**Product brief: autonomous commercial floor scrubber**

**Who and why**
- City facilities departments clean halls, stations and car parks at night and are short of staff.
- They buy by tender and repair with their own workshops, so wearing parts must be easy to get and change.

**What it does**
- A battery robot that finds its own way, sweeps up litter, and wets, scrubs and dries hard floors in one pass.

**Targets**
- 450 m²/h at 0.4 m/s on straight runs.
- 4 h on one charge at the usual setting.
- 18 L of clean water; at most one visit by staff for water in those 4 h.
- Litter up to 10 mm high.
- Keeps driving over dips of 10 mm at floor drains.

**Limits**
- At most 800 mm long, 550 wide and 700 high, to park under a worktop.
- Passes 900 mm aisles and turns round in 1,100 mm.
- At most 60 kg dry.
- Dirty water goes into a slop sink with its rim at 600 mm. Nobody carries more than 17 kg.
- Clean water comes from a jug or hose.
- Litter is emptied and the scrubbing brush changed without tools.

**Safety and surroundings**
- Indoors, with detergent, grit and some oil.
- IEC 63327. Stopping must not depend on software.
- Near people and goods it moves at 0.1 m/s; a touch ahead or astern stops it.
- It stops before stairs.

**Volume and cost**
- 300 a year.
- Works cost at most €4,000; all tooling at most €80,000.

**Maker**
- A small machine builder with assembly, welding, sheet-metal and machine shops. Regular suppliers offer castings, profiles, moulded and formed plastics, rubber, printed parts, springs, coatings, circuit boards and cable sets.

---

## What the brief asks of the machine

At 0.4 m/s, 450 m²/h needs a scrubbed width of 313 mm. I take 350, which gives 0.35 × 0.4 × 3,600 = 504 m²/h. With 18 kg of water on 50 kg of robot, the floor carries 68 kg, or 667 N.

The deck weighs about 60 N. Roller and blades should share that as about 39 and 21 N, which leaves 607 N to wheels and casters. Drag is then roughly 39 × 0.4 + 21 × 0.7 + 607 × 0.02 = 42 N.

## Turning in a corridor, and what fits behind the wheels

| Choice | Taken | Rejected, and why |
|---|---|---|
| Drive | Two driven wheels near mid-length, three casters | Driven wheels 100 mm from the tail of an 800 × 550 body: the nose corner swings on √(700² + 275²) = 752 mm, so a turn takes 1.5 m |
| Scrubbing | One roller, 74 × 350 | One 350 disc: the deck has 192 mm of length, and under 300 even in an 800 mm body. Two small discs fit, but leave the litter |
| Tanks | Side by side | Stacked: the lower one can be filled only with the upper one out |
| Dirty water | The tank lifts out | A fixed tank with a drain hose: its floor is at 192 mm, and the sink's rim at 600 |
| Covers | Vacuum formed | Injection moulded: eight shells at €20,000 or more a mould spend the tooling budget twice |

The axle is 390 mm from the tail. The rear corner swings on 456 mm, so a full turn takes 911 mm.

The battery lies low between the wheels, the tanks stand behind a bulkhead, and the electronics are ahead of it. Under the lid only the tanks lie open. The fuses there have a screwed cover on a gasket, so a spill stays on the wet side.

## Grip on a wet floor

Each wheel is a 172 mm hub servo on a trailing arm, pressed down by a spring of about 125 N. With the motor's 29 N, the tyre carries 154 N.

- Wet grip at 0.4 is 2 × 154 × 0.4 = 123 N on level floor.
- At full droop, 17 mm, the spring has lost about 56 N and 78 N of grip remains. Both exceed the 42 N needed.
- Each wheel needs 42 / 2 × 0.086 = 1.8 N m. The servo is rated at 7 and peaks at 18.

The pivot is 140 mm ahead of the axle and 92 mm up. Forward thrust therefore adds to the tyre's load, and braking takes about a fifth off. Both arms swing on one 12 mm shaft through the frame's rails.

## Keeping roller and blades level

The deck hangs on four parallel links of 115 mm. A single pivot at the front pins would tilt it: when the roller has worn by 6 mm, the deck would sink by 6 × 189 / 131 = 8.7 mm over the suction bar, which has only 7 mm of upward float.

A self-locking 300 N actuator lifts the 60 N deck by 25 mm. Its pin runs in a slot, so the lowered deck rests on the floor by its own weight.

The roller needs about 39 × 0.4 × 0.037 = 0.58 N m. A 90 W motor gives 0.8 N m through a 3:1 belt. The roller runs at each end in two sealed stainless bearings behind a lip seal, and 4 mm of end play keeps weld tolerances off them.

Litter passes under rubber fingers that lift 12 mm, and the roller throws it over a sill into the tray. The suction bar is 400 mm long, wider than the roller. Side blades lead stray water back to it in a turn.

## Touching things at 0.1 m/s

The bumper slides 8 mm on two pins. The left one runs in two ball bushings and sets the line. The right one runs in a fork with 2 mm of play to either side, since two exact guides would jam when the rails' spacing strays.

Bumper switches and a rear contact strip act on the servos' own limit inputs, past the controller. The bumper needs 2 mm to trip, 0.5 to react and at most 3.6 to brake: 6.1 of its 8 mm.

Six cliff sensors look down. Through plain gates on the control board, each acts on both limit inputs of both servos, past the controller. The front pair is 80 mm ahead of the caster's contact even when the caster still points forward after reversing. With 98 N of wet grip under braking, the robot stops from 0.4 m/s in about 56 mm, plus 8 for reaction.

## Materials and processes at 300 a year

| Pieces | Material | Process, and what it asks |
|---|---|---|
| Hood, lid, bumper, skirts, slot floor | ABS | Vacuum formed, trimmed; draft and round edges |
| Waist and rear panels | ABS sheet | Laser cut; the waist is bent hot |
| Base plate, rails, tank shelf, brackets | Steel DC01, 2 and 3 mm | Laser, bend, powder coat; pressed-in nuts, as sheet is too thin to tap |
| Bulkhead, caster beam, tank guide | Aluminium 5052 | Laser, bend |
| Deck housing and the plates welded to it | Stainless 304 | Laser, bend, TIG weld |
| Wheel arms, suction bar | Aluminium 6061 | Milled |
| Shafts | Stainless 303 | Turned |
| Tanks | HDPE | Rotationally moulded; the feet allow for 1% stray |
| Deck covers, brush pods, clips | ABS | Small injection moulds |
| Brush hubs, suction nozzle, tray ends | PA12 | Powder printed; no mould for awkward shapes |
| Blades; tray lip | NBR | Laser cut; pressed |

Sheet carries its own holes and needs no welding jig for the frame, which also helps a buyer who replaces single pieces.

## Bought parts, cables and hoses

Hub servos, casters, gearmotors, roller motor, actuator, fan, pump, battery, computer and sensors are bought. The battery is 37 V, 25 Ah, made of 50 cells of 5 Ah, 21 mm across and 70 high. Upright in seven staggered rows of eight and seven, there is room for 53 on 172 × 133 mm, within the pack's 180 × 142. Its height of 95 leaves 25 for case and protection board.

The stop button, door switch and brake release drop a latching relay, and only the reset button picks it up. Most cable ways between the rooms have 15 mm collars or grommets. Cables have loops at wheel arms, deck and lid. Each kind of lead has its own plug on the boards, so a wrong voltage cannot be plugged in.

Water runs through a drain cock, filter, valve and pump to a drip bar. A 25 mm hose takes dirty water to a cuff that the recovery tank plugs into.

## Building it and opening it again

Base plate, casters and rails come first, then bumper and wheel arms. The deck is built on a bench and hung on its links. Shelf, clean tank, bulkhead, electronics, battery and covers follow.

In use, the service door pulls off its magnets and the litter tray slides out. Three thumb screws free the roller's end. Blades need a hex key, and the battery comes out downward in a workshop.

## Check against the brief

| Target | Verdict |
|---|---|
| 800 × 550 × 700 mm | Met: 694 × 500 × 615 |
| 60 kg dry | Met: 50 kg |
| 900 mm aisle, 1,100 mm turn | Met: 500 wide, 911 to turn |
| 450 m²/h | Met on straight runs: 504 |
| 4 h | To be tested: 925 Wh / 184 W = 5.0 h with a new pack, and 740 / 184 = 4.0 h at 80% of its capacity. A pack of 20 Ah would give 4.0 h only when new. One made a quarter longer, or 36 mm, would push its plug over the arms' shaft 25 mm ahead, which would bar its way out downward, so the cells are denser instead |
| 18 L of clean water | Met: 18.6 L to the tank's roof, and 18.0 if all its sizes stray 1% short. A tank 15 mm lower would hold 18.6 − 2.8 × 1.8 × 0.15 dm = 17.8 L, or 17.3 at worst |
| One visit for water | Met: 12 L of dirty water at 60 mL/min is 3.3 h |
| Sink at 600 mm, 17 kg | Met: the tank lifts out, about 15 kg when full |
| Jug or hose | Met: 111 mm mouth; by jug in two goes, as 18 L weigh over 17 kg |
| 10 mm litter | Met by size: 12 mm; pick-up to be tested |
| 10 mm dips | The drive wheels keep contact, with 17 mm of droop; whether the 50 mm casters climb out is to be tested; if not, they must be larger |
| Litter and brush without tools | Met: magnets hold the door, a sprung pin the tray and three thumb screws the roller |
| Stop on touch at 0.1 m/s | Missed in part: 6.1 of 8 mm ahead; both ends to be tested. The bumper ends 238 mm up and the rear strip covers 74 to 90, so a shelf's edge or a shoe's toe can meet bare cover; contact edges must be added there |
| Stop before stairs | To be tested. However the casters point, the sensors lead them by a quarter more than the robot needs, as its wet grip is a guess. Forwards it takes 64 of 646 − (548 + 18) = 80 mm. In reverse, stopping from 0.1 m/s takes 3.6 + 2 = 5.6 of (58 − 18) − 33 = 7. With the front caster 12 mm further ahead and its sensors 16 further back, only 52 would be left just after reversing; with the rear sensors 5 mm further in, only 2 until the casters swing round |
| IEC 63327, stop without software | Missed in part: the slowing near people works through the controller. Stop button and door switch do not. Touch switches and cliff sensors bypass the controller, but servos read limit inputs in their own firmware: both must also cut the drives' power by hardware, and the stopping distances be worked out anew; to be tested. The cliff sensors act on both limit inputs of both servos, since with one direction left free a turn on the spot would go on about one wheel; staff then push the robot clear |
| Detergent, grit and oil | Not shown. Blades are NBR and the deck stainless, but the EPDM guard strips, contact strip and hose cuff swell in oil, and alkaline detergent attacks the bare aluminium suction bar and bearing housings: change or coat them, and soak-test the tanks |
| Wearing parts easy to get and change | Roller and blades change as told above; who stocks them and the printed side brushes has to be settled |
| 300 a year | Suits these processes |
| €4,000 and €80,000 | Not costed; formed covers, cut sheet and printed pieces serve it, but the safety-rated scanner can take a large part of the €4,000. Quotes for parts and tools must settle both before release |

Weak spots I accept:

- With everything at its rating the battery lasts 2.8 h.
- The bumper cannot absorb a knock at 0.4 m/s or one square on its flank, so sensors must slow the robot first. I accept this only once a safety-rated scanner and speed monitor cut the drives' power, past the controller, when something is in its path above 0.1 m/s, and give it back once the robot stands; the latching relay would keep it there until somebody pressed reset. They will raise the works cost, and whether the scanner fits the slot in the nose has to be checked.
- The litter tray holds under half a litre.
- With empty tanks the front caster is lightly loaded, by an estimated 67 N, which limits acceleration.

The model that follows does not yet have the safety-rated scanner, the speed monitor, the added contact edges, or the hardware that lets touch switches and cliff sensors cut the drives' power. All of these hold up its release.

design.py (build123d, millimetres) builds the pieces and their assembly, and ends with product, the parts list, where each made piece names the folder of its shop programs. Its other words: bodies: what moves as one, the first standing still; joins: how the copies of a body hold; joints: a tree, each at 0 in the pose drawn; stops: copies that meet at the end of a range; loops: pins that close a linkage; couples: gears, screws, belts and cables; followers: pushed along until they touch; rolls: how it runs on the floor; springs: their two ends; cables: drawn only; order: each copy with the way it comes from, and how far; show: about six seconds of the product at work; along: threaded on before the wire is fixed; slings: cloth or cord fast to two bodies; carries: the load of its use; yearly: how many are made in a year; spec: the ratings, loads, sizes and flows of such a product; drives: what moves each axis; tools: tool points with their payload. Part 1 of 5:

FILE: design.py
"""Autonomous floor scrubber: x forward from the rear face, y to its left, z up from the floor."""
import functools
import math
from collections import namedtuple

from build123d import *


SIDES = {"left": 1, "right": -1}
UP, DOWN, FORE, AFT, LEFT, RIGHT = (0, 0, 1), (0, 0, -1), (1, 0, 0), (-1, 0, 0), (0, 1, 0), (0, -1, 0)
CUT, KEEP = Mode.SUBTRACT, Mode.INTERSECT

# ---- Covers
WALL = 3
Plan = namedtuple("Plan", "half rear nose bow corner heel")  # half width, rear x, nose x, radii of nose, front and rear corners
SKIRT_PLAN = Plan(250, 0, 684, 620, 55, 20)
HOOD_PLAN = Plan(246, 10, 667, 600, 62, 22)
LID_PLAN = Plan(232, 14, 656, 600, 58, 28)
FLOOR_PLAN = Plan(233, 305, 661, 598, 40, 12)
TANK_HATCH = (46, 340, 216, 12)  # opening under the lid, over the tanks alone: from x, to x, half width, corner
FUSE_HATCH, HATCH_LAP, HATCH_FOAM = (384, 492, 58, 12), 15, 3  # and one over the fuses, under a screwed cover on a foam gasket
SKIRT_Z, SKIRT_LOW, SKIRT_HIGH, SKIRT_EDGE, SKIRT_LIP = 50, 163, 238, 10, 13
REAR_SEAM, DOOR_SEAM, BUMPER_SEAM, SEAM = 38, 293, 558, 2
SEAM_LAP, LAP_ANGLE, LAP_Z = (-18, -8, 14), 10, (56, 226)  # strip behind the bumper's seam: its rear end, bend and tip, from the skirt's edge
BUMPER_STEPS, STEP_SLOPE = ((115, 1, 596), (82, 2, 590)), 18  # top, depth and rear end of the two sunk bands
HOOD_Z, SHOULDER, TOP, LID_FOOT = 357, 597, 615, 435
HOOD_FACE, LID_FACE = 1122, 1153  # x + z on the two 45 degree faces
HOOD_DRAFT, LID_DRAFT = 1.1, 3
HOOD_EDGE = ((-60, 447), (335, 454, 70), (452, HOOD_Z, 60), (700, HOOD_Z))
LEDGE = ((-60, SHOULDER), (HOOD_FACE - SHOULDER, SHOULDER, 30), (HOOD_FACE - 400, 400))
FACE = Plane((600, 0, LID_FACE - 600), x_dir=LEFT, z_dir=(1, 0, 1))  # middle of the screen
SCREEN, WINDOW = (184, 103), (168, 88)
GRILLE_AT, GRILLE_R, GRILLE_PITCH, GRILLE_HOLE = (131, -4), 22, 4, 2
EYE_Z, EYE_D = 423, 16
WAIST_Y, WAIST_X, WAIST_Z, WAIST_LAP, BAND_TOP = 236, 16, 147, 196, 380
NOTCH_Y, NOTCH_X, NOTCH_ANGLE = 50, 590, 9
BAND_END = (631.4, NOTCH_Y)
BAND_KNEE = (BAND_END[0] - 93 * math.sin(math.radians(NOTCH_ANGLE)), NOTCH_Y + 93 * math.cos(math.radians(NOTCH_ANGLE)), 370)
WAIST_LINE = (BAND_END, BAND_KNEE, (565, WAIST_Y, 50), (WAIST_X, WAIST_Y, 13), (WAIST_X, WAIST_LAP))
SLOT_X, SLOT_Z, SLOT_TOP, FLOOR_RIM = 341, 240, 289, 228
LIGHT_LINE, LIGHT_W = ((101, 443), (332, 438, 85), (419, 370)), 9
FLANK_EYE, FLANK_PITCH = (259, 358), 16
HINGE_X, HINGE_Y, HINGE_Z, LID_SWING = 15.5, 120, 603.5, 90
LEAF_T, HOOD_NOTCH = 2.5, (24, 26, 559, 10)  # notch for a hinge: to x, half width, down to z, corner
RIB, FLAP_BOLTS = (38, 505, 48, 14), [(x, y) for x in (39, 65) for y in (-11, 11)]  # the lid's two ribs: from x, to x, width, depth
CHECK_X, CHECK_Y, CHECK_Z, WEBBING = (115, 332), -52, 579, (15, 1.5)  # the lid's check strap: its bight and the edge that it pulls on, and its stud
ANCHOR_W, ANCHOR_Z = 30, TOP - WALL - 17
LIP_Z, LIP_W, REAR_LIP_Y, LIP_X = 122, 28, 160, {"left": (70, 320, 518), "right": (320, 518)}  # lips of the tank shelf that the skirts stand on
DOOR_TABS, DOOR_LIP_Z, DOOR_SWITCH_AT = ((56, 84), (242, 293)), 98, (254, 123)  # the longer tabs that the door stands on
DOOR_MAGNETS = [(x, z) for x in (70, 279) for z in (110, 136)]
SKIRT_BLOCK, DOOR_BOSS_D = (12, 20, 16), 20
PANEL_Z = {name: 385 - 38 * k for k, name in enumerate(("Stop button", "Brake release", "Reset button", "Main switch", "Charge socket"))}
PANEL_HOLE, SONAR_Y, SONAR_Z = 22.3, 140, 252  # IEC 60947-5-1 panel holes; two range sensors look aft
EDGE, EDGE_Z, EDGE_LEAD = (10, 430, 16), 82, -160  # contact strip on the rear skirt: depth, length, height; its middle, and y of its lead

# ---- Frame, all of it
PLATE, SHEET = 3, 2
BASE_Z, SHELF_Z, FRAME_TOP = 70, 190, 591
BASE_TOP, SHELF_TOP, NOSE_TOP = BASE_Z + PLATE, SHELF_Z + SHEET, SLOT_TOP + SHEET
RAIL_Y, RAIL_FOOT_Y, RAIL_TOP_Y = 120, 104, 146
FRAME_Y, REAR_X, BULKHEAD_X = WAIST_Y - WALL, WAIST_X + WALL, 340
CABLE_WAY, COLLAR_H, COLLAR_FLANGE = (75, 52, 8), 15, (6, 2)  # length, width and corner; each has a collar that keeps water out
RISER_AT, POWER_RISER_AT, WINDOW_Z = (507.5, 0), (380, -102), 367  # up through the wedge; the heavy cables on to the fuses; and through the bulkhead
GROMMETS = {"lift": (14, 272), "full": (-20, 455), "screen": (-20, 478)}  # y and z of single cables through the bulkhead
NOTCH_Z, BEAM, SKIRT_STOP_Y = 138, (4, 98, 216, 22), 246  # the rails clear the raised deck by a finger; caster beam: from x, to x, half length, depth
NOSE_POST, FLOOR_POSTS = (520, 42), ((632, 48), (500, 190))
HANGER_FACE, BATTERY, BATTERY_PLAY = 332, (142, 180, 95), 1
BAY_FRONT, BAY_Y = HANGER_FACE + BATTERY[0] + 2 * BATTERY_PLAY, BATTERY[1] / 2 + BATTERY_PLAY
BATTERY_X, BATTERY_TOP = (HANGER_FACE + BAY_FRONT) / 2, BASE_Z + BATTERY[2]
STRAP_X, STRAP_W, FOAM_T = 450, 30, 5
STRAP_Z = BATTERY_TOP + 0.7 * FOAM_T
BATTERY_PLUG, PLUG_Z = (24, 44, 32), 120  # on the pack's front; it passes down through a notch of the base plate

# ---- Running gear
AXLE_X, TYRE_R, TRACK = 390, 86, 392
HUB_SHAFT, HUB_FLATS = 16, 13
HUB_LEAD_Y, LEAD_NOTCH = 103, (12, 6)  # the motor's cable rises here, and dips into a notch of the base plate as the wheel droops: half width and corner
ARM_REACH, ARM_W, ARM_H, ARM_Y, ARM_SWING = 140, 40, 24, 145, (-7, 4.1)  # 17 of droop and 10 of rise
PIVOT_X, PIVOT_Z = AXLE_X + ARM_REACH, 92  # far ahead and low, so that the wheels' thrust lifts the frame little
ARM_CRANK = TYRE_R + HUB_FLATS / 2 + ARM_H / 2 - PIVOT_Z
ARM_BORE, ARM_CORNER, STOP_PIN, STOP_AT, POCKET, POCKET_D = 14, 4, (8, 30), (-80, 9), 4, 28
CAP_L, CAP_H, CAP_CORNER, CAP_BOLTS = 56, 20.5, 3, 19
SPRING_Z = PIVOT_Z + ARM_CRANK + ARM_H / 2 - POCKET
SEAT = (28, 3, 20, 13)  # spring seat: flange, its thickness, spigot, height
SPRING_L = SHELF_Z - SEAT[1] - SPRING_Z
SHAFT_D, SHAFT_HALF, JOURNAL_D, JOURNAL_Y, CLIP_Y = 12, 171, 11.95, 123, 167
CASTERS = {"front": (548, 0), "left": (58, 181), "right": (58, -181)}
CASTER_R, CASTER_TRAIL, CASTER_HOLES = 25, 18, 25
BRUSH_X, BRUSH_Y, POD_Z, POD_BOLTS, HUB_Z = 603, 165, 42, 35.5, 22
TUFTS, TUFT_SLOPE, TUFT_BEND, TUFT_ROOT = 6, 30, 5, 14
GUIDE_X, GUIDE_Y, GUIDE_Z, GUIDE, BUMPER_TRAVEL = 579, 107, 145, (72, 26, 40), 8
GUIDE_BOLTS, GUIDE_POCKET, GUIDE_WALL, BALL_BUSH = ((28, 13.5), (28, -13.5)), 17, 7, (8, 15, 24)  # LM8UU: bore, outside, length
FORK, FORK_PLAY = (12, 8.3), 2  # the right pin runs in a fork, of this depth and gap, and may lie so far to either side
SWITCH_X, SWITCH_HOLES, SWITCH_H, SWITCH_STROKE = 63, 4.75, 6.4, 9
CARRIER_X = GUIDE_X + GUIDE[0] + BUMPER_TRAVEL

# ---- Cleaning deck
ROLLER_X, ROLLER_R, ROLLER_L, ROLLER_PLAY = 178, 37, 350, 4  # a spring in the idler dog takes up the play
DECK_Y, DECK_TOP, DECK_REAR, DECK_NOSE, COVER_Y = 200, 84, 135, 296, 229
MOTOR_Z, NEMA_23, TENSION = ROLLER_R + 81, 47.14, 4  # HTD 3M belt of 87 teeth on 16 and 48, set by slots
BELT_Y, BELT_W, PULLEY_TEETH = 212, 9, (16, 48)
HOUSING_BOLTS = 19
COVER_BOLTS = ((120, 68), (120, 90), (206.5, 73))
GUARD_CLIPS, GUARD_Z, GUARD_H = (93, 207), 26, 34
BAR_X, BAR_Y, BAR_Z, BAR = 120, -PLATE / 2, 12, (20, 400, 28)  # suction bar, with 3 of play between the drive plate and the idler plate
BAR_TOP = BAR_Z + BAR[2]
BAR_PINS, BAR_PIN, BAR_PIN_OUT, BAR_FLOAT = (19, 35), (4, 16), 7, (-2, 7)  # its pins ride in slots, and rise in them as the roller wears
FLANGE_Z, BLADE_BOLTS, BLADE_Z = 51.5, (-170, -60, 60, 170), 31  # underside of the housing's flange over the bar
SPIGOT, BAR_GASKET, NOZZLE_Z, NOZZLE_POST, POST = (16, 72), (62, 3), 56, 46, (7.1, 25)  # the nozzle stands on the bar through that flange, and slides on two posts
DECK_SPRING, WASHER = (9, 0.7, 16.5), (9, 4.3, 0.8)  # outside diameter, wire and fitted length; ISO 7089 M4
DOWEL, DOWEL_SLIP, HOUSING_DOWELS, GATE_DOWELS = (4, 12), 4.05, (30, 150), ((138, 94), (204, 94))
DOWEL_SLOT = (4.2, 5.2)  # width and length, for the second dowel of each pair
DRIP_X, DRIP_TUBE, DRIP_FEED, DRIP_JETS, JET_D = 152, (10, 2), -110, range(-150, 151, 50), 1
DRIP_Z = DECK_TOP - SHEET - DRIP_TUBE[0] / 2
TRAY_X, TRAY_W, TRAY_Y, TRAY_Z, RUNNER_Z = 253, 58, 228, 8, 60
TRAY_FLOOR, TRAY_BEVEL, TRAY_SILL = 16, 14, 32  # between its ends the tray rides higher, to pass litter
LIP_TIP, LIP_FINGERS, LIP_SLIT = 215, 16, 1
DETENT_AT, DETENT_NOTCH, DETENT_R, DETENT_STROKE = (287, -170), 2.4, 1.75, 1
DETENT_Z = RUNNER_Z + 1 + math.sqrt(DETENT_R ** 2 - (DETENT_NOTCH / 2) ** 2)
LIFT, LINK_L, LINK_Y, EAR_X, EAR_Y, EAR_Z = 25, 115, 89.7, 195, 95, (106, 146)
LINK_SLOPE = math.degrees(math.asin(LIFT / 2 / LINK_L))
HANGER_X = EAR_X + LINK_L * math.cos(math.radians(LINK_SLOPE))
RAM_X, RAM_Z, TRUNNION_Z, CHEEK_Y, LUG_Y = 232, 130, 310, -21, -10
SINK, FLOAT = 7, 16  # the ram runs on below the floor line, and the deck may rise in its slot

# ---- Water, air and electrics, all of it
TANKS = {"clean": (43, 333, -224, -34), "recovery": (52, 332, 34, 212)}  # from x, to x, from y, to y
TANK_TOP, TANK_WALL, TANK_EDGE, FLUTES = SHELF_TOP + 375, 4, 12, (132, 252)
TANK_Y = {name: (y0 + y1) / 2 for name, (x0, x1, y0, y1) in TANKS.items()}
NECK_X, NECK_D, NECK_H, MOUTH_D, VENT_D = 138, 130, 20, 111, 3
TANK_FEET, FOOT_D, FOOT_H = ((86, 182), (298, 182), (200, 64)), 30, 14  # the last stands in a hole of the shelf, the second in a slot, and the first is free
FOOT_PLAY, FOOT_FLOAT, CLAMP_FLOAT = 1.5, 6, 4  # a moulded tank's sizes stray by 1%
HANDLE_X, HANDLE_SPAN, HANDLE_BOSS_H, HANDLE_T = 226, 120, 9, 5
FAN_AT, FAN_BOLTS, FAN_EARS, PIPE_D, PIPE_Z, PIPE_TOP = (110, 74), 50, (0, 135, 225), 32, 179, 503
FLOAT_REACH, FLOAT_ANGLE, FLOAT_D, FLOAT_SEAT, CAGE_L = 55, 68, 45, 30, 75
INLET_AT, INLET_Z, CUFF_D, CUFF_L = (192, 0), 515, 40, 42
SPINE_Y, SPINE_Z, SPINE_H, SPINE_BOLTS = 30, 440, 36, (14, 424)  # the channel between the tanks: half width, its floor, depth; y and z of its screws
FULL_AT, LOW_AT, LEVEL_HOLE, CLAMP_Z = (85, 455), (-184, 214), 18, 581  # level sensors: x and z at the recovery tank, y and z at the clean one
WATER_Y, WATER_Z, VALVE_X, PUMP_X = -TANK_FEET[2][1], 150, 130, 62  # valve and pump hang under the shelf, far from the battery
COCK_Y, FILTER_Y, COCK_Z, DRAIN_X, HAND_HOLE = -85, -24, 120, 42, 52  # drain cock and filter, which are reached through the rear skirt
LIDAR_X, DEPTH_Z, CAMERA_HOLE_Z, GROMMET_HOLE = 610, 324, 360, 14
CLIFFS, CLIFF_BOLTS = {"front": (646, 40, 0), "side": (545, 208, 90), "rear": (33, 229, 90)}, 16  # x, y, turn: ahead of the front caster, of each wheel, and outside each rear caster
FUSE_Z, FUSE_SHELF = 502, (506, -60, 66, 36)  # its top, just under the hood's hatch; to x, from y, to y, depth of its gussets
BUS_AT, FUSE_AT, CONTACTORS, COMPUTER_AT = (435, -42), (478, 25), ((394, 25), (436, 25)), (490, -140)
BUS, FUSE, CONTACTOR = (110, 24, 26), (24, 46, 28), (38, 46, 42)
BOX = (368, 560, -34, 200, 72)  # electronics cover: from x, to x, from y, to y, height
BOARD_Z, BOARD_T, BOARD_INSET = SLOT_TOP + 8, 1.6, 5
BOARDS = {"power": ((412, 110), (72, 160)), "control": ((503, 110), (102, 160))}  # middle, size
PLUG_ROWS = (("lift", "pump", "valve", "rear edge", "left brush", "right brush"), ("contactor 1", "door", "contactor 2", "left bumper", "right bumper", "low"),
             [f"{side} {place} cliff" for place in reversed(CLIFFS) for side in SIDES])  # next to the riser
PLUGS = {  # board, and place on it
    "battery": ("power", 16, -71), "computer": ("power", -16, 71), "rails out": ("power", 15, 71), "brush out": ("power", 0, 71),
    "rails in": ("control", -34, 71), "brush in": ("control", -41, 44), "left light": ("control", -22, 71), "right light": ("control", -12, 71), "link": ("control", 10, 71),
    "left flank": ("control", 32, 71), "right flank": ("control", 42, 56), "full": ("control", -42, 56), "stop": ("control", -41, -40), "reset": ("control", -42, -49),
    "release": ("control", -42, -58), "can": ("control", 42, -12), "sonar": ("control", 42, 20),
    **{name: ("control", -25 + 12 * k, -71 + 10.5 * j) for j, names in enumerate(PLUG_ROWS) for k, name in enumerate(names)},
}


def circle_of(centre, radius, angles):
    return [(centre[0] + radius * math.cos(math.radians(a)), centre[1] + radius * math.sin(math.radians(a))) for a in angles]


def square_of(centre, half_u, half_v):
    return [(centre[0] + u, centre[1] + v) for u in (-half_u, half_u) for v in (-half_v, half_v)]


def board_holes(name):
    middle, size = BOARDS[name]
    return square_of(middle, size[0] / 2 - BOARD_INSET, size[1] / 2 - BOARD_INSET)


# ---- Screws: one table places them, and gives every piece its holes. Machine screws without a lock nut go in with threadlocker.
Row = namedtuple("Row", "kind body places")


def row(kind, way, seats, body="frame", pair=False):
    """Screws of one kind whose heads face this way. pair: and their mirror images on the other side."""
    places = [(tuple(seat), tuple(way)) for seat in seats]
    places += [((x, -y, z), (u, -v, w)) for (x, y, z), (u, v, w) in places if pair]
    return Row(kind, body, [Plane(seat, z_dir=way).location for seat, way in places])


def at_z(z, points):
    return [(x, y, z) for x, y in points]


def at_y(y, points):
    return [(x, y, z) for x, z in points]


M3X8, M3X10, M4X6, M4X8, M4X10, M4X12, M5X10, M5X12 = (f"ISO7380 {size}" for size in ("M3x8", "M3x10", "M4x6", "M4x8", "M4x10", "M4x12", "M5x10", "M5x12"))
M4X30, M5X35, M6X30, STUD = "ISO4762 M4x30", "ISO4762 M5x35", "ISO4762 M6x30", "STUD M4x15"
ST22, ST29, ST35 = "TAPPING 2.2x13", "TAPPING 2.9x9.5", "TAPPING 3.5x13"
THUMB = "KNURLED M4x30"
PIN10, PIN40, PIN80 = (f"ISO7379 shoulder screw 8x{length} M6" for length in (10, 40, 80))
BLOCK_Y = SKIRT_PLAN.half - WALL - SKIRT_BLOCK[0] / 2
HATCH_Z = SHOULDER + HATCH_FOAM - 1  # its screws squeeze the foam by a third
WING = Plane((*BAND_END, 0), x_dir=Vector(BAND_KNEE[:2]) - Vector(BAND_END), z_dir=Vector(1, 0, 0).rotate(Axis.Z, NOTCH_ANGLE))

SCREWS = {
    "rail foot": row(M5X10, UP, at_z(BASE_TOP + PLATE, [(x, RAIL_FOOT_Y) for x in (349, 505, 615)]), pair=True),
    "strap": row(M5X12, UP, [(STRAP_X, RAIL_FOOT_Y, BASE_TOP + PLATE + SHEET)], pair=True),
    "hanger": row(M5X10, UP, [(309, 55, BASE_TOP + PLATE)], pair=True),
    "battery tray": row(M5X10, DOWN, at_z(BASE_Z - SHEET, [(x, 88) for x in (323, 487)]), pair=True),
    **{f"{name} caster": row(M5X10 if name == "front" else M5X12, DOWN, at_z(BASE_Z - 3, square_of(at, CASTER_HOLES, CASTER_HOLES))) for name, at in CASTERS.items()},
    "skirt rail": row(M5X10, UP, at_z(BASE_TOP + PLATE, [(502, y) for y in (180, 212)]), pair=True),
    "pod": row(ST35, UP, at_z(BASE_TOP, circle_of((BRUSH_X, BRUSH_Y), POD_BOLTS, (90, 180, 270))), pair=True),
    **{f"{name} cliff": row(M3X8, UP, at_z(BASE_TOP + 3, circle_of((x, y), CLIFF_BOLTS, (turn + 90, turn + 270))), pair=True) for name, (x, y, turn) in CLIFFS.items()},
    "bus": row(M4X10, UP, at_z(FUSE_Z + 3, circle_of(BUS_AT, 62, (0, 180)))),
    "fuse": row(M4X10, UP, at_z(FUSE_Z + 3, [foot for at in (FUSE_AT, *CONTACTORS) for foot in circle_of(at, 29, (90, 270))])),
    "fuse shelf": row(STUD, AFT, [(BULKHEAD_X - SHEET, y, FUSE_Z + 16) for y in (FUSE_SHELF[1] + 18, FUSE_SHELF[2] - 18)]),
    "check": row(STUD, FORE, [(BULKHEAD_X, CHECK_Y, CHECK_Z)]),
    "guide": row(M5X35, RIGHT, [(GUIDE_X + dx, GUIDE_Y - GUIDE[1] / 2, GUIDE_Z + dz) for dx, dz in GUIDE_BOLTS], pair=True),
    "guide pin": row(PIN80, AFT, [(GUIDE_X, GUIDE_Y, GUIDE_Z)], "bumper", pair=True),
    "shelf": row(M5X10, UP, at_z(SHELF_TOP, [(x, RAIL_TOP_Y) for x in (440, 600)]), pair=True),
    "spring seat": row(M5X10, UP, [(AXLE_X, ARM_Y, SHELF_TOP)], pair=True),
    "rear wall": row(M5X10, UP, [(33, RAIL_TOP_Y, SHELF_TOP + SHEET)], pair=True),
    "bulkhead": row(M5X10, UP, [(353, RAIL_TOP_Y, SHELF_TOP + SHEET)], pair=True),
    "post foot": row(M5X10, DOWN, at_z(SHELF_Z, [NOSE_POST]), pair=True),
    "post head": row(M5X10, UP, at_z(NOSE_TOP, [NOSE_POST]), pair=True),
    "floor foot": row(M4X8, DOWN, at_z(SHELF_Z, FLOOR_POSTS), pair=True),
    "floor head": row(M4X10, UP, at_z(SLOT_Z, FLOOR_POSTS), pair=True),
    "lidar": row(M3X8, DOWN, at_z(SHELF_Z, square_of((LIDAR_X, 0), 22, 22))),
    "fan": row(STUD, UP, at_z(SHELF_TOP, circle_of(FAN_AT, FAN_BOLTS, FAN_EARS))),
    "pump": row(STUD, UP, [(PUMP_X + dx, WATER_Y + 30, SHELF_TOP) for dx in (-23, 23)]),
    "valve": row(STUD, UP, [(VALVE_X, WATER_Y + dy, SHELF_TOP) for dy in (-19, 19)]),
    "guide rear": row(STUD, AFT, [(REAR_X, *SPINE_BOLTS)], pair=True),
    "guide front": row(M4X8, FORE, [(BULKHEAD_X, *SPINE_BOLTS)], pair=True),
    "clamp": row(STUD, FORE, [(BULKHEAD_X, TANK_Y["clean"] + dy, CLAMP_Z) for dy in (-25, 25)]),
    "handle": row(M5X12, UP, [(HANDLE_X, TANK_Y["recovery"] + s * HANDLE_SPAN / 2, TANK_TOP + HANDLE_BOSS_H + HANDLE_T) for s in (1, -1)], "recovery"),
    "cheek": row(M4X8, UP, at_z(SHELF_TOP + PLATE, [(x, 2) for x in (276, 318)])),
    "trunnion": row(PIN40, LEFT, [(RAM_X, CHEEK_Y + 40, TRUNNION_Z)]),
    "ram pin": row(PIN10, RIGHT, [(RAM_X, -17, RAM_Z)], "ram"),
    "hanger pin": row(PIN10, RIGHT, [(HANGER_X, EAR_Y - 10, z + LIFT / 2) for z in EAR_Z], pair=True),
    "ear pin": row(PIN10, RIGHT, [(EAR_X, EAR_Y - 10, z) for z in EAR_Z], "deck", pair=True),
    "nose": row(M4X6, FORE, [(BULKHEAD_X + SHEET, y, 308) for y in (60, 180)], pair=True),
    "niche": row(STUD, DOWN, [(574, 25, SLOT_TOP)], pair=True),
    "depth camera": row(M3X8, AFT, [(NOTCH_X - SHEET, 22.5, DEPTH_Z)], pair=True),
    "computer": row(STUD, DOWN, at_z(SLOT_TOP, square_of(COMPUTER_AT, 71, 45))),
    "board": row(M3X8, UP, at_z(BOARD_Z + BOARD_T, board_holes("power") + board_holes("control"))),
    "box": row(STUD, DOWN, at_z(SLOT_TOP, [(x, y) for x in (395, 475) for y in (BOX[2] - 12, BOX[3] + 12)])),
    "waist foot": row(M4X8, LEFT, at_y(WAIST_Y, [(x, 154) for x in (100, 330, 490)]), pair=True),
    "waist head": row(M4X8, LEFT, [(325, WAIST_Y, 462)], pair=True),
    "band": row(M4X8, LEFT, at_y(WAIST_Y, [(x, 369) for x in (485, 520)]), pair=True),
    "band end": row(M4X8, WING.z_dir, [WING.origin + WING.x_dir * 17 + Vector(0, 0, 369)], pair=True),
    "waist lap": row(M4X8, AFT, [(WAIST_X, 205, z) for z in (225, 425)], pair=True),
    "rear panel": row(M4X8, AFT, [(WAIST_X, 180, z) for z in (225, 425)], pair=True),
    **{f"{name} skirt": row(ST35, DOWN, [(x, s * BLOCK_Y, LIP_Z) for x in LIP_X[name]]) for name, s in SIDES.items()},
    "rear skirt": row(ST35, DOWN, [(WALL + SKIRT_BLOCK[0] / 2, REAR_LIP_Y, LIP_Z)], pair=True),
    "hood front": row(M4X12, UP, [(354, 208, SHOULDER)], pair=True),
    "hood rear": row(M4X12, UP, [(33, 196, SHOULDER)], pair=True),
    "hatch": row(ST35, UP, at_z(HATCH_Z + SHEET, [(FUSE_HATCH[0] - 7, 35), (sum(FUSE_HATCH[:2]) / 2, FUSE_HATCH[2] + 7), (FUSE_HATCH[1] + 7, 35)]), pair=True),
    "hinge": row(M4X8, AFT, [(REAR_X - LEAF_T, HINGE_Y + dy, HINGE_Z - 29) for dy in (-11, 11)], pair=True),
    **{f"{name} flap": row(STUD, UP, [(HINGE_X + x, s * HINGE_Y + y, TOP - WALL) for x, y in FLAP_BOLTS], "lid") for name, s in SIDES.items()},
    "screen": row(M3X8, -FACE.z_dir, [FACE.from_local_coords((60, 0, -16.5))], "lid", pair=True),
    "nozzle": row(M4X8, UP, [(BAR_X, BAR_Y + s * NOZZLE_POST, FLANGE_Z + POST[1] + WASHER[2]) for s in (1, -1)], "deck"),
    "flush plug": row(M5X10, RIGHT, [(DRIP_X, -DECK_Y - PLATE - 1, DRIP_Z)], "deck"),
    "front blade": row(M3X10, FORE, [(BAR_X + BAR[0] / 2 + 3.5, BAR_Y + y, BLADE_Z) for y in BLADE_BOLTS], "squeegee"),
    "rear blade": row(M3X10, AFT, [(BAR_X - BAR[0] / 2 - 3.5, BAR_Y + y, BLADE_Z) for y in BLADE_BOLTS], "squeegee"),
    "roller motor": row(M4X8, LEFT, at_y(DECK_Y + PLATE, square_of((ROLLER_X, MOTOR_Z), NEMA_23 / 2, NEMA_23 / 2)), "deck"),
    "drive housing": row(M4X12, LEFT, at_y(DECK_Y + PLATE, circle_of((ROLLER_X, ROLLER_R), HOUSING_BOLTS, (90, 210, 330))), "deck"),
    "idler housing": row(M4X12, RIGHT, at_y(-DECK_Y - 2 * PLATE, circle_of((ROLLER_X, ROLLER_R), HOUSING_BOLTS, (90, 210, 330))), "deck"),
    "idler shaft": row(M5X10, RIGHT, [(ROLLER_X, -DECK_Y - PLATE - 1.2, ROLLER_R)], "roller"),
}
for name, s in SIDES.items():
    SCREWS[f"{name} cap"] = row(M6X30, DOWN, [(AXLE_X + dx, s * ARM_Y, TYRE_R + 6 - CAP_H) for dx in (-CAP_BOLTS, CAP_BOLTS)], f"{name} arm")
    SCREWS[f"{name} gearmotor"] = row(M3X8, DOWN, at_z(POD_Z, circle_of((BRUSH_X, s * BRUSH_Y), 14, (45, 135, 225, 315))))
    SCREWS[f"{name} hub"] = row(M3X10, DOWN, [(BRUSH_X, s * BRUSH_Y, HUB_Z)], f"{name} brush")
    SCREWS[f"{name} switch"] = row(ST22, UP, [(GUIDE_X + SWITCH_X, s * GUIDE_Y + dy, GUIDE_Z + GUIDE[2] / 2 + SWITCH_H) for dy in (-SWITCH_HOLES, SWITCH_HOLES)])
    SCREWS[f"{name} cover"] = row(M4X30 if s > 0 else THUMB, (0, s, 0), at_y(s * (COVER_Y - 5), COVER_BOLTS), "deck")
    SCREWS[f"{name} guard"] = row(ST29, (0, s, 0), at_y(s * (COVER_Y + 4), [(x, GUARD_Z + 15) for x in GUARD_CLIPS]), "deck")

# Sheet is too thin to tap. These rows end in self-clinching nuts: the sheet, and how far its far face lies under the screw's head.
CLINCHED = {
    "Base plate": {"rail foot": 6, "strap": 8, "hanger": 6, "battery tray": 5, "front caster": 6, "skirt rail": 6, "front cliff": 6, "side cliff": 6},
    "Fuse shelf": {"bus": 5, "fuse": 5},
    **{f"{name.capitalize()} rail": {f"{name} caster": 9, "guide": GUIDE[1] + PLATE, "shelf": 5, "rear wall": 7, "bulkhead": 7} for name in SIDES},
    "Caster beam": {"rear cliff": 6},
    "Tank shelf": {"cheek": 5, "waist foot": 5},
    "Rear wall": {"waist lap": 5, "rear panel": 5, "hood rear": 8, "hinge": 4.5},
    "Bulkhead": {"nose": 4, "waist head": 5, "hood front": 8},
    "Tank guide": {"guide front": 4},
    "Nose shelf": {"band": 5}, "Sensor niche": {"band end": 5},
    "Drive plate": {"left cover": 24}, "Gate plate": {"right cover": 24},
}
LOCKED = {"fan": 8, "pump": 5, "valve": 5, "guide rear": 4, "niche": 4, "computer": 6, "box": 3.5, "left flap": 4.5, "right flap": 4.5,
          "fuse shelf": 4, "clamp": 4, "check": SHEET + WEBBING[1] + WASHER[2], "trunnion": 43, "hanger pin": 13, "ear pin": 13}  # and these in lock nuts
CLINCH = {3: (4.2, 6.3, 1.5), 4: (5.4, 7.9, 2), 5: (6.4, 8.7, 2), 6: (8.7, 11, 4)}  # shank, body, height


def screw_size(kind):
    """Diameter and length under the head."""
    d, length = next(word for word in kind.split() if "x" in word).lstrip("M").split("x")
    return (6, float(length) + 11) if "shoulder" in kind else (float(d), float(length))


def screw_holes(names, diameter):
    for name in names:
        d, length = screw_size(SCREWS[name].kind)
        with Locations(*[place * Pos(0, 0, -length / 2) for place in SCREWS[name].places]):
            Cylinder(diameter(d) / 2, length + 2, mode=CUT)


def clear(*names):
    """Clearance holes for these rows of screws."""
    screw_holes(names, {2.2: 2.4, 2.9: 3.2, 3: 3.4, 3.5: 4.2, 4: 4.5, 5: 5.5, 6: 6.6}.get)


def tap(*names):
    """Tapped holes for these rows of screws, or plain ones for flush studs."""
    screw_holes(names, lambda d: d)


def clinch(sheet):
    """Holes for this sheet's self-clinching nuts."""
    screw_holes(CLINCHED[sheet], lambda d: CLINCH[d][0])


def shoulder(*names):
    """Close holes, so that a shoulder screw's shoulder seats."""
    screw_holes(names, lambda d: d + 0.1)


def nut_places(name, grip):
    return [place * Pos(0, 0, -grip) * Rot(180, 0, 0) for place in SCREWS[name].places]


# ---- Sketches and features that many pieces share
def profile(*corners):
    """A closed outline through corners (u, v) or (u, v, radius)."""
    with BuildSketch() as sketch:
        with BuildLine():
            Polyline(*[corner[:2] for corner in corners], close=True)
        make_face()
        for u, v, radius in [corner for corner in corners if len(corner) > 2 and corner[2] > 0]:
            fillet(sketch.vertices().sort_by_distance((u, v, 0))[0], radius)
    return sketch.sketch


def rounded(u0, u1, v0, v1, radius=0):
    return profile((u0, v0, radius), (u1, v0, radius), (u1, v1, radius), (u0, v1, radius))


def slot(width, length):
    """With round ends, along v."""
    with BuildSketch() as sketch:
        SlotOverall(length, width, rotation=90)
    return sketch.sketch


def mirrored(*half):
    """The corners of an outline that is symmetric about v = 0, from its upper half."""
    return (*half, *[(u, -v, *radius) for u, v, *radius in reversed(half)])


def turn_at(corners, k):
    before, after = Vector(corners[k][:2]) - Vector(corners[k - 1][:2]), Vector(corners[k + 1][:2]) - Vector(corners[k][:2])
    return math.copysign(1, before.cross(after).Z)


def shifted(corners, by):
    """The same run of corners, moved to its left."""
    runs = [(Vector(b[:2]) - Vector(a[:2])).normalized() for a, b in zip(corners, corners[1:])]
    normals = [Vector(-run.Y, run.X) for run in runs]
    out = []
    for k, corner in enumerate(corners):
        a, b = normals[max(k - 1, 0)], normals[min(k, len(runs) - 1)]
        point = Vector(corner[:2]) + (a + b) * (by / (1 + a.dot(b)))
        out.append((point.X, point.Y, *[radius - by * turn_at(corners, k) for radius in corner[2:]]))
    return out


def bent(t, *corners):
    """The section of a bent sheet that lies to the left of this run of corners. Inside radius t, unless a corner has its own."""
    face = [corner if len(corner) > 2 or k in (0, len(corners) - 1) else (*corner, t * (1.5 + turn_at(corners, k) / 2)) for k, corner in enumerate(corners)]
    return profile(*face, *reversed(shifted(face, t)))


def ribbon(line, width):
    """A band of even width about a run of corners, with round ends."""
    with BuildSketch() as sketch:
        add(profile(*shifted(line, -width / 2), *reversed(shifted(line, width / 2))))
        with Locations(line[0], line[-1]):
            Circle(width / 2)
    return sketch.sketch


def plan(outline, inset=0, flare=0):
    """A cover seen from above. flare: the draft of its flanks toward the rear, in degrees."""
    half, rear, nose, bow, corner, heel = outline
    y = half - inset
    x = nose - bow + math.sqrt((bow - inset) ** 2 - y ** 2)
    wide = y + (x - rear - inset) * math.tan(math.radians(flare))
    with BuildSketch() as sketch:
        with BuildLine():
            Polyline((x, y), (rear + inset, wide), (rear + inset, -wide), (x, -y))
            ThreePointArc((x, -y), (nose - inset, 0), (x, y))
        make_face()
        fillet(sketch.vertices().group_by(Axis.X)[-1], corner - inset)
        fillet(sketch.vertices().group_by(Axis.X)[0], max(heel - inset, 2))
    return sketch.sketch


def along_x(sketch, start, end, mode=Mode.ADD):
    """Extrudes a sketch drawn in (y, z)."""
    extrude(Plane.YZ.offset(min(start, end)) * sketch, amount=abs(end - start), dir=FORE, mode=mode)


def along_y(sketch, start, end, mode=Mode.ADD):
    """Extrudes a sketch drawn in (x, z)."""
    extrude(Plane.XZ.offset(-min(start, end)) * sketch, amount=abs(end - start), dir=LEFT, mode=mode)


def along_z(sketch, start, end, mode=Mode.ADD):
    """Extrudes a sketch drawn in (x, y)."""
    extrude(Plane.XY.offset(min(start, end)) * sketch, amount=abs(end - start), dir=UP, mode=mode)


def block(x0, x1, y0, y1, z0, z1, mode=Mode.ADD):
    with Locations(((x0 + x1) / 2, (y0 + y1) / 2, (z0 + z1) / 2)):
        Box(abs(x1 - x0), abs(y1 - y0), abs(z1 - z0), mode=mode)


def rounds(d, starts, way, length, mode=Mode.ADD):
    """Round bosses or holes that run from each start along one way."""
    with Locations(*[Plane(start, z_dir=way).location for start in starts]):
        Cylinder(d / 2, length, align=(Align.CENTER, Align.CENTER, Align.MIN), mode=mode)


def turned(*corners, way=UP, mode=Mode.ADD):
    """Revolves corners (radius, distance along the axis) about an axis through the origin."""
    axis = Plane((0, 0, 0), z_dir=way)
    revolve(Plane((0, 0, 0), x_dir=axis.x_dir, z_dir=-axis.y_dir) * profile(*corners), Axis((0, 0, 0), way), mode=mode)


def crown(part):
    """The edges round all the faces that look up."""
    roof = part.faces().filter_by(lambda face: face.normal_at().Z > 0.5)
    return [edge for face in roof for edge in face.edges() if sum(edge in other.edges() for other in roof) == 1]


def other_hand(part):
    with BuildPart() as piece:
        add(part)
        mirror(about=Plane.XZ, mode=Mode.REPLACE)
    return piece.part


# ---- Covers. Each formed one is its outer body less the same body a wall smaller, which is also its tool.
@functools.cache
def dome(outline, foot, draft, top, face, crest, edge, inset, below):
    top, face, lean = top - inset, face - inset * math.sqrt(2), math.tan(math.radians(draft))
    with BuildPart() as body:
        extrude(Plane.XY.offset(foot - below) * plan(outline, inset - below * lean), amount=top - foot + below + 2, dir=UP, taper=draft)
        along_y(profile((-20, 300), (face - 300, 300), (face - top, top, crest - inset), (-20, top)), -300, 300, KEEP)
        fillet(crown(body.part), edge - inset)
    return body.part


def hood_body(inset=0, below=8):
    return dome(HOOD_PLAN, HOOD_Z, HOOD_DRAFT, SHOULDER, HOOD_FACE, LEDGE[1][2], 13, inset, below)


def lid_body(inset=0):
    return dome(LID_PLAN, LID_FOOT, LID_DRAFT, TOP, LID_FACE, 45, 8, inset, 0)


def under_hood():
    return profile(*HOOD_EDGE, (700, 300), (-60, 300))


def under_lid():
    return profile(*LEDGE, (-60, 400))


def hood_notch(s):
    end, half, floor, corner = HOOD_NOTCH
    return rounded(-10, end, s * HINGE_Y - half, s * HINGE_Y + half, corner)


def hatch(size, grow=0):
    start, end, half, corner = size
    return rounded(start - grow, end + grow, -half - grow, half + grow, corner)


def make_hood():
    with BuildPart() as hood:
        add(hood_body())
        add(hood_body(WALL), mode=CUT)
        along_y(under_hood(), -300, 300, CUT)
        for size in (TANK_HATCH, FUSE_HATCH):
            along_z(hatch(size), SHOULDER - 2 * WALL, TOP, CUT)
        rounds(EYE_D, [(650, 0, EYE_Z)], FORE, 30, CUT)
        for s in (1, -1):
            along_z(hood_notch(s), HOOD_NOTCH[2], TOP, CUT)
        clear("hood front", "hood rear", "hatch")
    return hood.part


def make_fuse_cover():
    with BuildPart() as cover:
        along_z(hatch(FUSE_HATCH, HATCH_LAP), HATCH_Z, HATCH_Z + SHEET)
        clear("hatch")
    return cover.part


def make_cover_gasket():
    with BuildPart() as gasket:
        along_z(hatch(FUSE_HATCH, HATCH_LAP), SHOULDER, SHOULDER + HATCH_FOAM)
        along_z(hatch(FUSE_HATCH), SHOULDER, SHOULDER + HATCH_FOAM, CUT)
        clear("hatch")
    return gasket.part


def grille_holes():
    """Both speaker grilles, each an octagon, on the sloping face."""
    steps = [k * GRILLE_PITCH for k in range(-5, 6)]
    spots = [(u, v) for u in steps for v in steps if abs(u) + abs(v) <= GRILLE_R * math.sqrt(2)]
    return [FACE.from_local_coords((s * GRILLE_AT[0] + u, GRILLE_AT[1] + v, 0)) for s in (1, -1) for u, v in spots]


HINGE_NOTCH = (21, HINGE_Z + 5)  # half width and top


def make_lid():
    with BuildPart() as lid:
        add(lid_body())
        add(lid_body(WALL), mode=CUT)
        along_y(under_lid(), -300, 300, CUT)
        with BuildSketch(FACE):
            RectangleRounded(*WINDOW, 4)
        extrude(amount=WALL + 1, both=True, mode=CUT)
        rounds(GRILLE_HOLE, [hole + FACE.z_dir for hole in grille_holes()], -FACE.z_dir, WALL + 2, CUT)
        for s in (1, -1):
            block(10, 34, s * HINGE_Y - HINGE_NOTCH[0], s * HINGE_Y + HINGE_NOTCH[0], SHOULDER - 1, HINGE_NOTCH[1], CUT)
    return lid.part


@functools.cache
def skirt_body(inset=0):
    """The whole left flank, from which both side skirts and the door are trimmed."""
    top = shifted(((590, SKIRT_HIGH), (476, SKIRT_HIGH, 50), (385, SKIRT_LOW, 70), (10, SKIRT_LOW)), inset)
    with BuildPart() as body:
        extrude(Plane.XZ.offset(-228) * profile(*top, (10, 25), (590, 25)), amount=SKIRT_PLAN.half - 228 - inset, dir=LEFT, taper=3)
        fillet(body.faces().sort_by(Axis.Y)[-1].edges().filter_by(lambda edge: edge.center().Z > 150 and edge.bounding_box().size.X > 5), SKIRT_EDGE - inset)
    return body.part


def side_skirt(start, end):
    with BuildPart() as skirt:
        add(skirt_body())
        add(skirt_body(WALL), mode=CUT)
        block(start, end, SKIRT_PLAN.half - SKIRT_LIP, 260, SKIRT_Z, 260, KEEP)
    return skirt.part


def make_left_skirt():
    return side_skirt(REAR_SEAM + SEAM / 2, BUMPER_SEAM)


def make_right_skirt():
    return other_hand(side_skirt(DOOR_SEAM + SEAM / 2, BUMPER_SEAM))


def make_seam_strip():
    """Bonded inside a side skirt, it closes the bumper's seam; the bumper slides over its tip."""
    rear, knee, tip = SEAM_LAP
    half = (LAP_Z[1] - LAP_Z[0]) / 2
    with BuildPart() as strip:
        along_z(bent(SHEET, (tip, (knee - tip) * math.tan(math.radians(LAP_ANGLE))), (knee, 0, 10), (rear, 0)), -half, half)
    return strip.part


def make_service_door():
    return other_hand(side_skirt(REAR_SEAM + SEAM / 2, DOOR_SEAM - SEAM / 2))


END_DRAFT = 1.2  # top and flanks of bumper and rear skirt lean so much
END_LEAN = math.tan(math.radians(END_DRAFT))
BUMPER_X = BUMPER_SEAM + BUMPER_TRAVEL + 0.5
BUMPER_TILT = 6  # it lies so on its forming tool, which frees its lip
BUMPER_LIE = Pos(BUMPER_X, 0, SKIRT_Z) * Rot(0, -BUMPER_TILT, 0)


@functools.cache
def bumper_body(inset=0):
    outline = SKIRT_PLAN._replace(half=SKIRT_PLAN.half - 1.4, rear=BUMPER_X - 60, heel=4)
    top = SKIRT_HIGH - inset
    with BuildPart() as body:
        along_z(plan(outline, inset, END_DRAFT), 20, 250)
        along_y(profile((BUMPER_X - 45, 21), (700, 48), (700, top - (700 - BUMPER_X) * END_LEAN), (BUMPER_X - 45, top + 45 * END_LEAN)), -300, 300, KEEP)
        fillet([edge for edge in crown(body.part) if edge.center().X > BUMPER_X - 10], SKIRT_EDGE - inset)
        for z, depth, end in BUMPER_STEPS:
            sunk = plan(outline._replace(nose=outline.nose - depth, half=outline.half + 0.3, corner=outline.corner + 3 * depth), inset, END_DRAFT)
            ramp = z - 1 + inset * math.tan(math.radians(STEP_SLOPE / 2))
            with BuildPart(mode=KEEP):
                along_z(sunk, 10, ramp)
                extrude(Plane.XY.offset(ramp) * sunk, amount=8, dir=UP, taper=-STEP_SLOPE)
                block(BUMPER_X - 70, 720, -300, 300, ramp + 8, 260)
            flank = Plane((end, outline.half - 0.7 * depth - inset, 0), x_dir=Vector(FORE).rotate(Axis.Z, -END_DRAFT), z_dir=Vector(RIGHT).rotate(Axis.Z, -END_DRAFT))
            with BuildPart(mode=CUT):  # on each flank the band ends in a rounded step
                grows = [ramp - z + 1 + rise / math.tan(math.radians(STEP_SLOPE)) for rise in (0, 3)]
                loft([flank.offset(-rise) * profile((3 - grow, 0), (80, 0), (80, z - 2 + grow), (3 - grow, z - 2 + grow, 12 + grow)) for rise, grow in zip((0, 3), grows)])
                mirror(about=Plane.XZ)
    return body.part


def bumper_throat():
    return plan(SKIRT_PLAN._replace(rear=480), SKIRT_LIP + 1)


def make_bumper():
    with BuildPart() as bumper:
        add(bumper_body())
        add(bumper_body(WALL), mode=CUT)
        block(BUMPER_X, 700, -260, 260, SKIRT_Z, 260, KEEP)
        along_z(bumper_throat(), 200, 260, CUT)
    with BuildPart() as laid:
        add(BUMPER_LIE.inverse() * bumper.part)
    return laid.part


@functools.cache
def rear_skirt_body(inset=0):
    half, end, top = SKIRT_PLAN.half - inset, REAR_SEAM + 12, SKIRT_LOW - 0.5 - inset
    with BuildPart() as body:
        along_z(profile(*mirrored((end, half + 13 * END_LEAN), (inset, half - (end - 13 - inset) * END_LEAN, SKIRT_PLAN.heel - inset))), 20, 180)
        along_y(profile((-5, 34), (end, 30), (end, top + 13 * END_LEAN), (-5, top - (end - 8) * END_LEAN)), -300, 300, KEEP)
        fillet([edge for edge in crown(body.part) if edge.center().X < end - 1], SKIRT_EDGE - inset)
    return body.part


def rear_skirt_throat():
    return rounded(WAIST_X - 1, 90, -WAIST_Y - 1, WAIST_Y + 1, 14)


REAR_HOLES = ((HAND_HOLE, COCK_Y, COCK_Z), (HAND_HOLE, FILTER_Y, COCK_Z), (5, EDGE_LEAD, EDGE_Z))  # diameter, y and z


def make_rear_skirt():
    with BuildPart() as skirt:
        add(rear_skirt_body())
        add(rear_skirt_body(WALL), mode=CUT)
        block(-5, REAR_SEAM - SEAM / 2, -260, 260, SKIRT_Z, 200, KEEP)
        along_z(rear_skirt_throat(), 140, 200, CUT)
        for d, y, z in REAR_HOLES:
            rounds(d, [(0, y, z)], FORE, WALL + 1, CUT)
    return skirt.part


LIDAR_HOLE = 58

@functools.cache
def slot_floor_body(inset=0):
    """The floor of the lidar slot, with the wedge that closes the slot behind the lidar's 270 degrees."""
    wedge = shifted(((322, -214), (345, -214, 20), (590, 0, 30), (345, 214, 20), (322, 214)), inset)
    with BuildPart() as body:
        extrude(Plane.XY.offset(220) * plan(FLOOR_PLAN, inset), amount=SLOT_Z - 220 - inset, dir=UP, taper=3)
        fillet(crown(body.part), 6 - inset)
        extrude(Plane.XY.offset(SLOT_Z - 5) * profile(*wedge), amount=62, dir=UP, taper=3)
        foot = body.faces().filter_by(Plane.XY).sort_by(Axis.Z)[1].inner_wires()[0].edges()
        fillet(foot.filter_by(lambda edge: edge.center().X > 324), 2 + inset)
    return body.part


def make_slot_floor():
    with BuildPart() as floor:
        add(slot_floor_body())
        add(slot_floor_body(WALL), mode=CUT)
        block(SLOT_X, 700, -260, 260, FLOOR_RIM, SLOT_TOP - 0.5, KEEP)
        rounds(LIDAR_HOLE, [(LIDAR_X, 0, FLOOR_RIM)], UP, 20, CUT)
        clear("floor head")
    return floor.part


def make_left_waist():
    with BuildPart() as waist:
        along_z(bent(WALL, *WAIST_LINE), WAIST_Z, 472)
        along_y(profile((348, 472), (460, BAND_TOP), (700, BAND_TOP), (700, 480), (348, 480)), 0, 260, CUT)
        along_y(profile((SLOT_X, SLOT_Z), (530, SLOT_Z), (530, 140), (700, 140), (700, SLOT_TOP), (SLOT_X, SLOT_TOP)), 0, 260, CUT)
        along_y(ribbon(LIGHT_LINE, LIGHT_W - 3), 220, 240, CUT)
        rounds(4, at_y(230, [(FLANK_EYE[0] + k * FLANK_PITCH, FLANK_EYE[1]) for k in (-1, 0, 1)]), LEFT, 10, CUT)
        clear("waist foot", "waist head", "band", "band end", "waist lap")
    return waist.part


def make_right_waist():
    return other_hand(make_left_waist())


def make_rear_panel():
    with BuildPart() as panel:
        along_x(rounded(1 - WAIST_LAP, WAIST_LAP - 1, WAIST_Z, 472, 2), WAIST_X, REAR_X)
        rounds(PANEL_HOLE, [*[(WAIST_X, 0, z) for z in PANEL_Z.values()], *[(WAIST_X, s * SONAR_Y, SONAR_Z) for s in (1, -1)]], FORE, WALL, CUT)
        with BuildSketch(Plane.YZ.offset(WAIST_X)):
            with Locations((0, 335)), GridLocations(200, 14, 2, 7):
                SlotOverall(80, 5)
        extrude(amount=WALL, mode=CUT)
        clear("rear panel")
    return panel.part


def make_light_lens():
    with BuildPart() as lens:
        along_y(ribbon(LIGHT_LINE, LIGHT_W), -2, 2)
    return lens.part


def make_skirt_block():  # bonded inside a skirt or under the hood, for a tapping screw
    depth, width, height = SKIRT_BLOCK
    with BuildPart() as piece:
        block(-depth / 2, depth / 2, -width / 2, width / 2, 0, height)
        rounds(2.7, [(0, 0, 0)], UP, height, CUT)
    return piece.part


DOOR_BOSS_L, MAGNET, MAGNET_SEAT = SKIRT_PLAN.half - WALL - FRAME_Y, (12, 3), 12.1


def make_door_boss():
    r, seat = DOOR_BOSS_D / 2, MAGNET_SEAT / 2
    with BuildPart() as boss:
        turned((0, 0), (r, 0), (r, DOOR_BOSS_L - 2), (r - 2, DOOR_BOSS_L), (seat, DOOR_BOSS_L), (seat, DOOR_BOSS_L - MAGNET[1]), (0, DOOR_BOSS_L - MAGNET[1]))
    return boss.part


def make_hood_pad():
    with BuildPart() as pad:
        with BuildSketch():
            Circle(6)
            Circle(2.25, mode=CUT)
        extrude(amount=3)
    return pad.part


def make_lid_stiffener():  # a channel bonded under the lid in line with each hinge
    start, end, width, depth = RIB
    top = TOP - WALL
    with BuildPart() as rib:
        along_x(bent(SHEET, (width / 2, top - depth), (width / 2, top), (-width / 2, top), (-width / 2, top - depth)), start, end)
        rounds(4, [(HINGE_X + x, y, top) for x, y in FLAP_BOLTS], DOWN, SHEET, CUT)
    return rib.part


def make_strap_anchor():
    foot = TOP - WALL - SHEET
    with BuildPart() as anchor:
        along_x(bent(SHEET, *[(CHECK_Y + y, z) for y, z in ((-39, foot), (-17, foot), (-17, ANCHOR_Z), (17, ANCHOR_Z), (17, foot), (39, foot))]), CHECK_X[1] - ANCHOR_W, CHECK_X[1])
    return anchor.part


def make_screen_clamp():
    with BuildPart() as clamp:
        along_y(bent(1.5, (104, -WALL), (87, -WALL), (87, -15), (-87, -15), (-87, -WALL), (-104, -WALL)), -15, 15)
        rounds(3.4, [(u, 0, -20) for u in (-60, 60)], UP, 10, CUT)
    return clamp.part


# ---- Frame
def cliff_eyes(*names):
    return [(CLIFFS[name][0], s * CLIFFS[name][1]) for name in names for s in (1, -1)]


def make_base_plate():
    with BuildPart() as base:
        along_z(plan(SKIRT_PLAN._replace(rear=464, heel=36), 26), BASE_Z, BASE_TOP)
        along_z(rounded(299, 520, -RAIL_Y - PLATE, RAIL_Y + PLATE, 5), BASE_Z, BASE_TOP)
        rounds(38, [(BRUSH_X, s * BRUSH_Y, BASE_Z) for s in (1, -1)], UP, PLATE, CUT)
        rounds(16, at_z(BASE_Z, cliff_eyes("front", "side")), UP, PLATE, CUT)
        along_z(rounded(HANGER_FACE, BAY_FRONT, -BAY_Y, BAY_Y, 3), BASE_Z, BASE_TOP, CUT)  # the battery comes out downward
        along_z(rounded(BATTERY_X, BAY_FRONT + BATTERY_PLUG[0] + 8, -BATTERY_PLUG[1] / 2 - 14, BATTERY_PLUG[1] / 2 + 14, 8), BASE_Z, BASE_TOP, CUT)  # and its plug with it
        half, corner = LEAD_NOTCH
        for s in (1, -1):
            along_z(rounded(AXLE_X - half, AXLE_X + half, s * (HUB_LEAD_Y - 1), s * ARM_Y, corner), BASE_Z, BASE_TOP, CUT)  # hub motor's cable
        clear("pod")
        clinch("Base plate")
    return base.part


def make_caster_beam():
    """Ties both rails together over the rear casters. Its rear flange and its ears back the skirts' lower edge."""
    rear, front, half, depth = BEAM
    with BuildPart() as beam:
        along_z(profile(*mirrored((front - 6, half), (62, half, 4), (62, SKIRT_STOP_Y, 4), (11, SKIRT_STOP_Y, 12), (11, 205), (14, 205))), BASE_Z, BASE_TOP)
        along_y(bent(PLATE, (50, BASE_Z), (front, BASE_Z), (front, BASE_Z + depth)), -half, half)
        along_y(bent(PLATE, (rear, BASE_Z + depth), (rear, BASE_Z), (50, BASE_Z)), 10 - REAR_LIP_Y, REAR_LIP_Y - 10)
        rounds(16, at_z(BASE_Z, cliff_eyes("rear")), UP, PLATE, CUT)
        rounds(18, [(DRAIN_X, COCK_Y, BASE_Z)], UP, PLATE, CUT)  # drain hose
        clear("left caster", "right caster")
        clinch("Caster beam")
    return beam.part


def make_skirt_rail():
    """Backs the lower edge of a side skirt, outside the wheel."""
    with BuildPart() as rail:
        along_z(profile((330, 225, 3), (480, 225, 10), (492, 205, 10), (492, 170, 4), (512, 170, 4), (512, SKIRT_STOP_Y, 4), (330, SKIRT_STOP_Y, 3)), BASE_TOP, BASE_TOP + PLATE)
        clear("skirt rail")
    return rail.part


def make_battery_tray():
    with BuildPart() as tray:
        along_z(rounded(316, 514, -97, 97, 6), BASE_Z - SHEET, BASE_Z)
        clear("battery tray")
    return tray.part


def make_left_rail():
    face, under = RAIL_Y + PLATE, SHELF_Z - PLATE
    gap = (AXLE_X - 23, AXLE_X + 23)  # the flanges stop either side of spring and motor cable
    with BuildPart() as rail:
        along_y(profile((24, 83), (92, 83), (92, NOTCH_Z, 12), (333, NOTCH_Z, 12), (333, 80), (gap[0], 80), (gap[0], 114, 8), (gap[1], 114, 8), (gap[1], 80), (634, 80),
                        (634, 182), (gap[1], 182), (gap[1], 176, 3), (gap[0], 176, 3), (gap[0], 182), (24, 182)), RAIL_Y, face)
        for start, end in ((24, gap[0]), (gap[1], 634)):
            along_x(bent(PLATE, (face, 180), (face, under), (162, under)), start, end)
        for start, end in ((333, gap[0]), (gap[1], 634)):
            along_x(bent(PLATE, (93, BASE_TOP), (face, BASE_TOP), (face, 82)), start, end)
        along_x(bent(PLATE, (BEAM[2], BASE_TOP + PLATE), (face, BASE_TOP + PLATE), (face, 85)), 24, 92)
        with BuildSketch(Plane.XZ.offset(-RAIL_Y)):
            with Locations((PIVOT_X, PIVOT_Z)):
                Circle(6.1)
            with BuildLine(mode=Mode.PRIVATE) as path:  # the stop pin meets the ends of this slot
                reach, (droop, rise) = math.hypot(*STOP_AT), ARM_SWING
                play = math.degrees(0.25 / reach)
                CenterArc((PIVOT_X, PIVOT_Z), reach, math.degrees(math.atan2(STOP_AT[1], STOP_AT[0])) - rise + play, rise - droop - 2 * play)
            SlotArc(path.edges()[0], 8.5)
            with Locations((535, 146)):  # cable way
                RectangleRounded(80, 48, 14)
        extrude(amount=-PLATE, mode=CUT)
        clear("rail foot", "strap")
        clinch("Left rail")
    return rail.part


def make_right_rail():
    return other_hand(make_left_rail())


def make_link_hanger():
    outer = EAR_Y + PLATE
    with BuildPart() as hanger:
        along_z(bent(PLATE, (298, -outer), (HANGER_FACE, -outer), (HANGER_FACE, outer), (298, outer)), 84, 171)
        along_y(bent(PLATE, (301, BASE_TOP), (HANGER_FACE, BASE_TOP), (HANGER_FACE, 86)), -80, 80)
        along_x(rounded(-55, 55, 105, 150, 10), 320, 340, CUT)
        clear("hanger")
        shoulder("hanger pin")
    return hanger.part
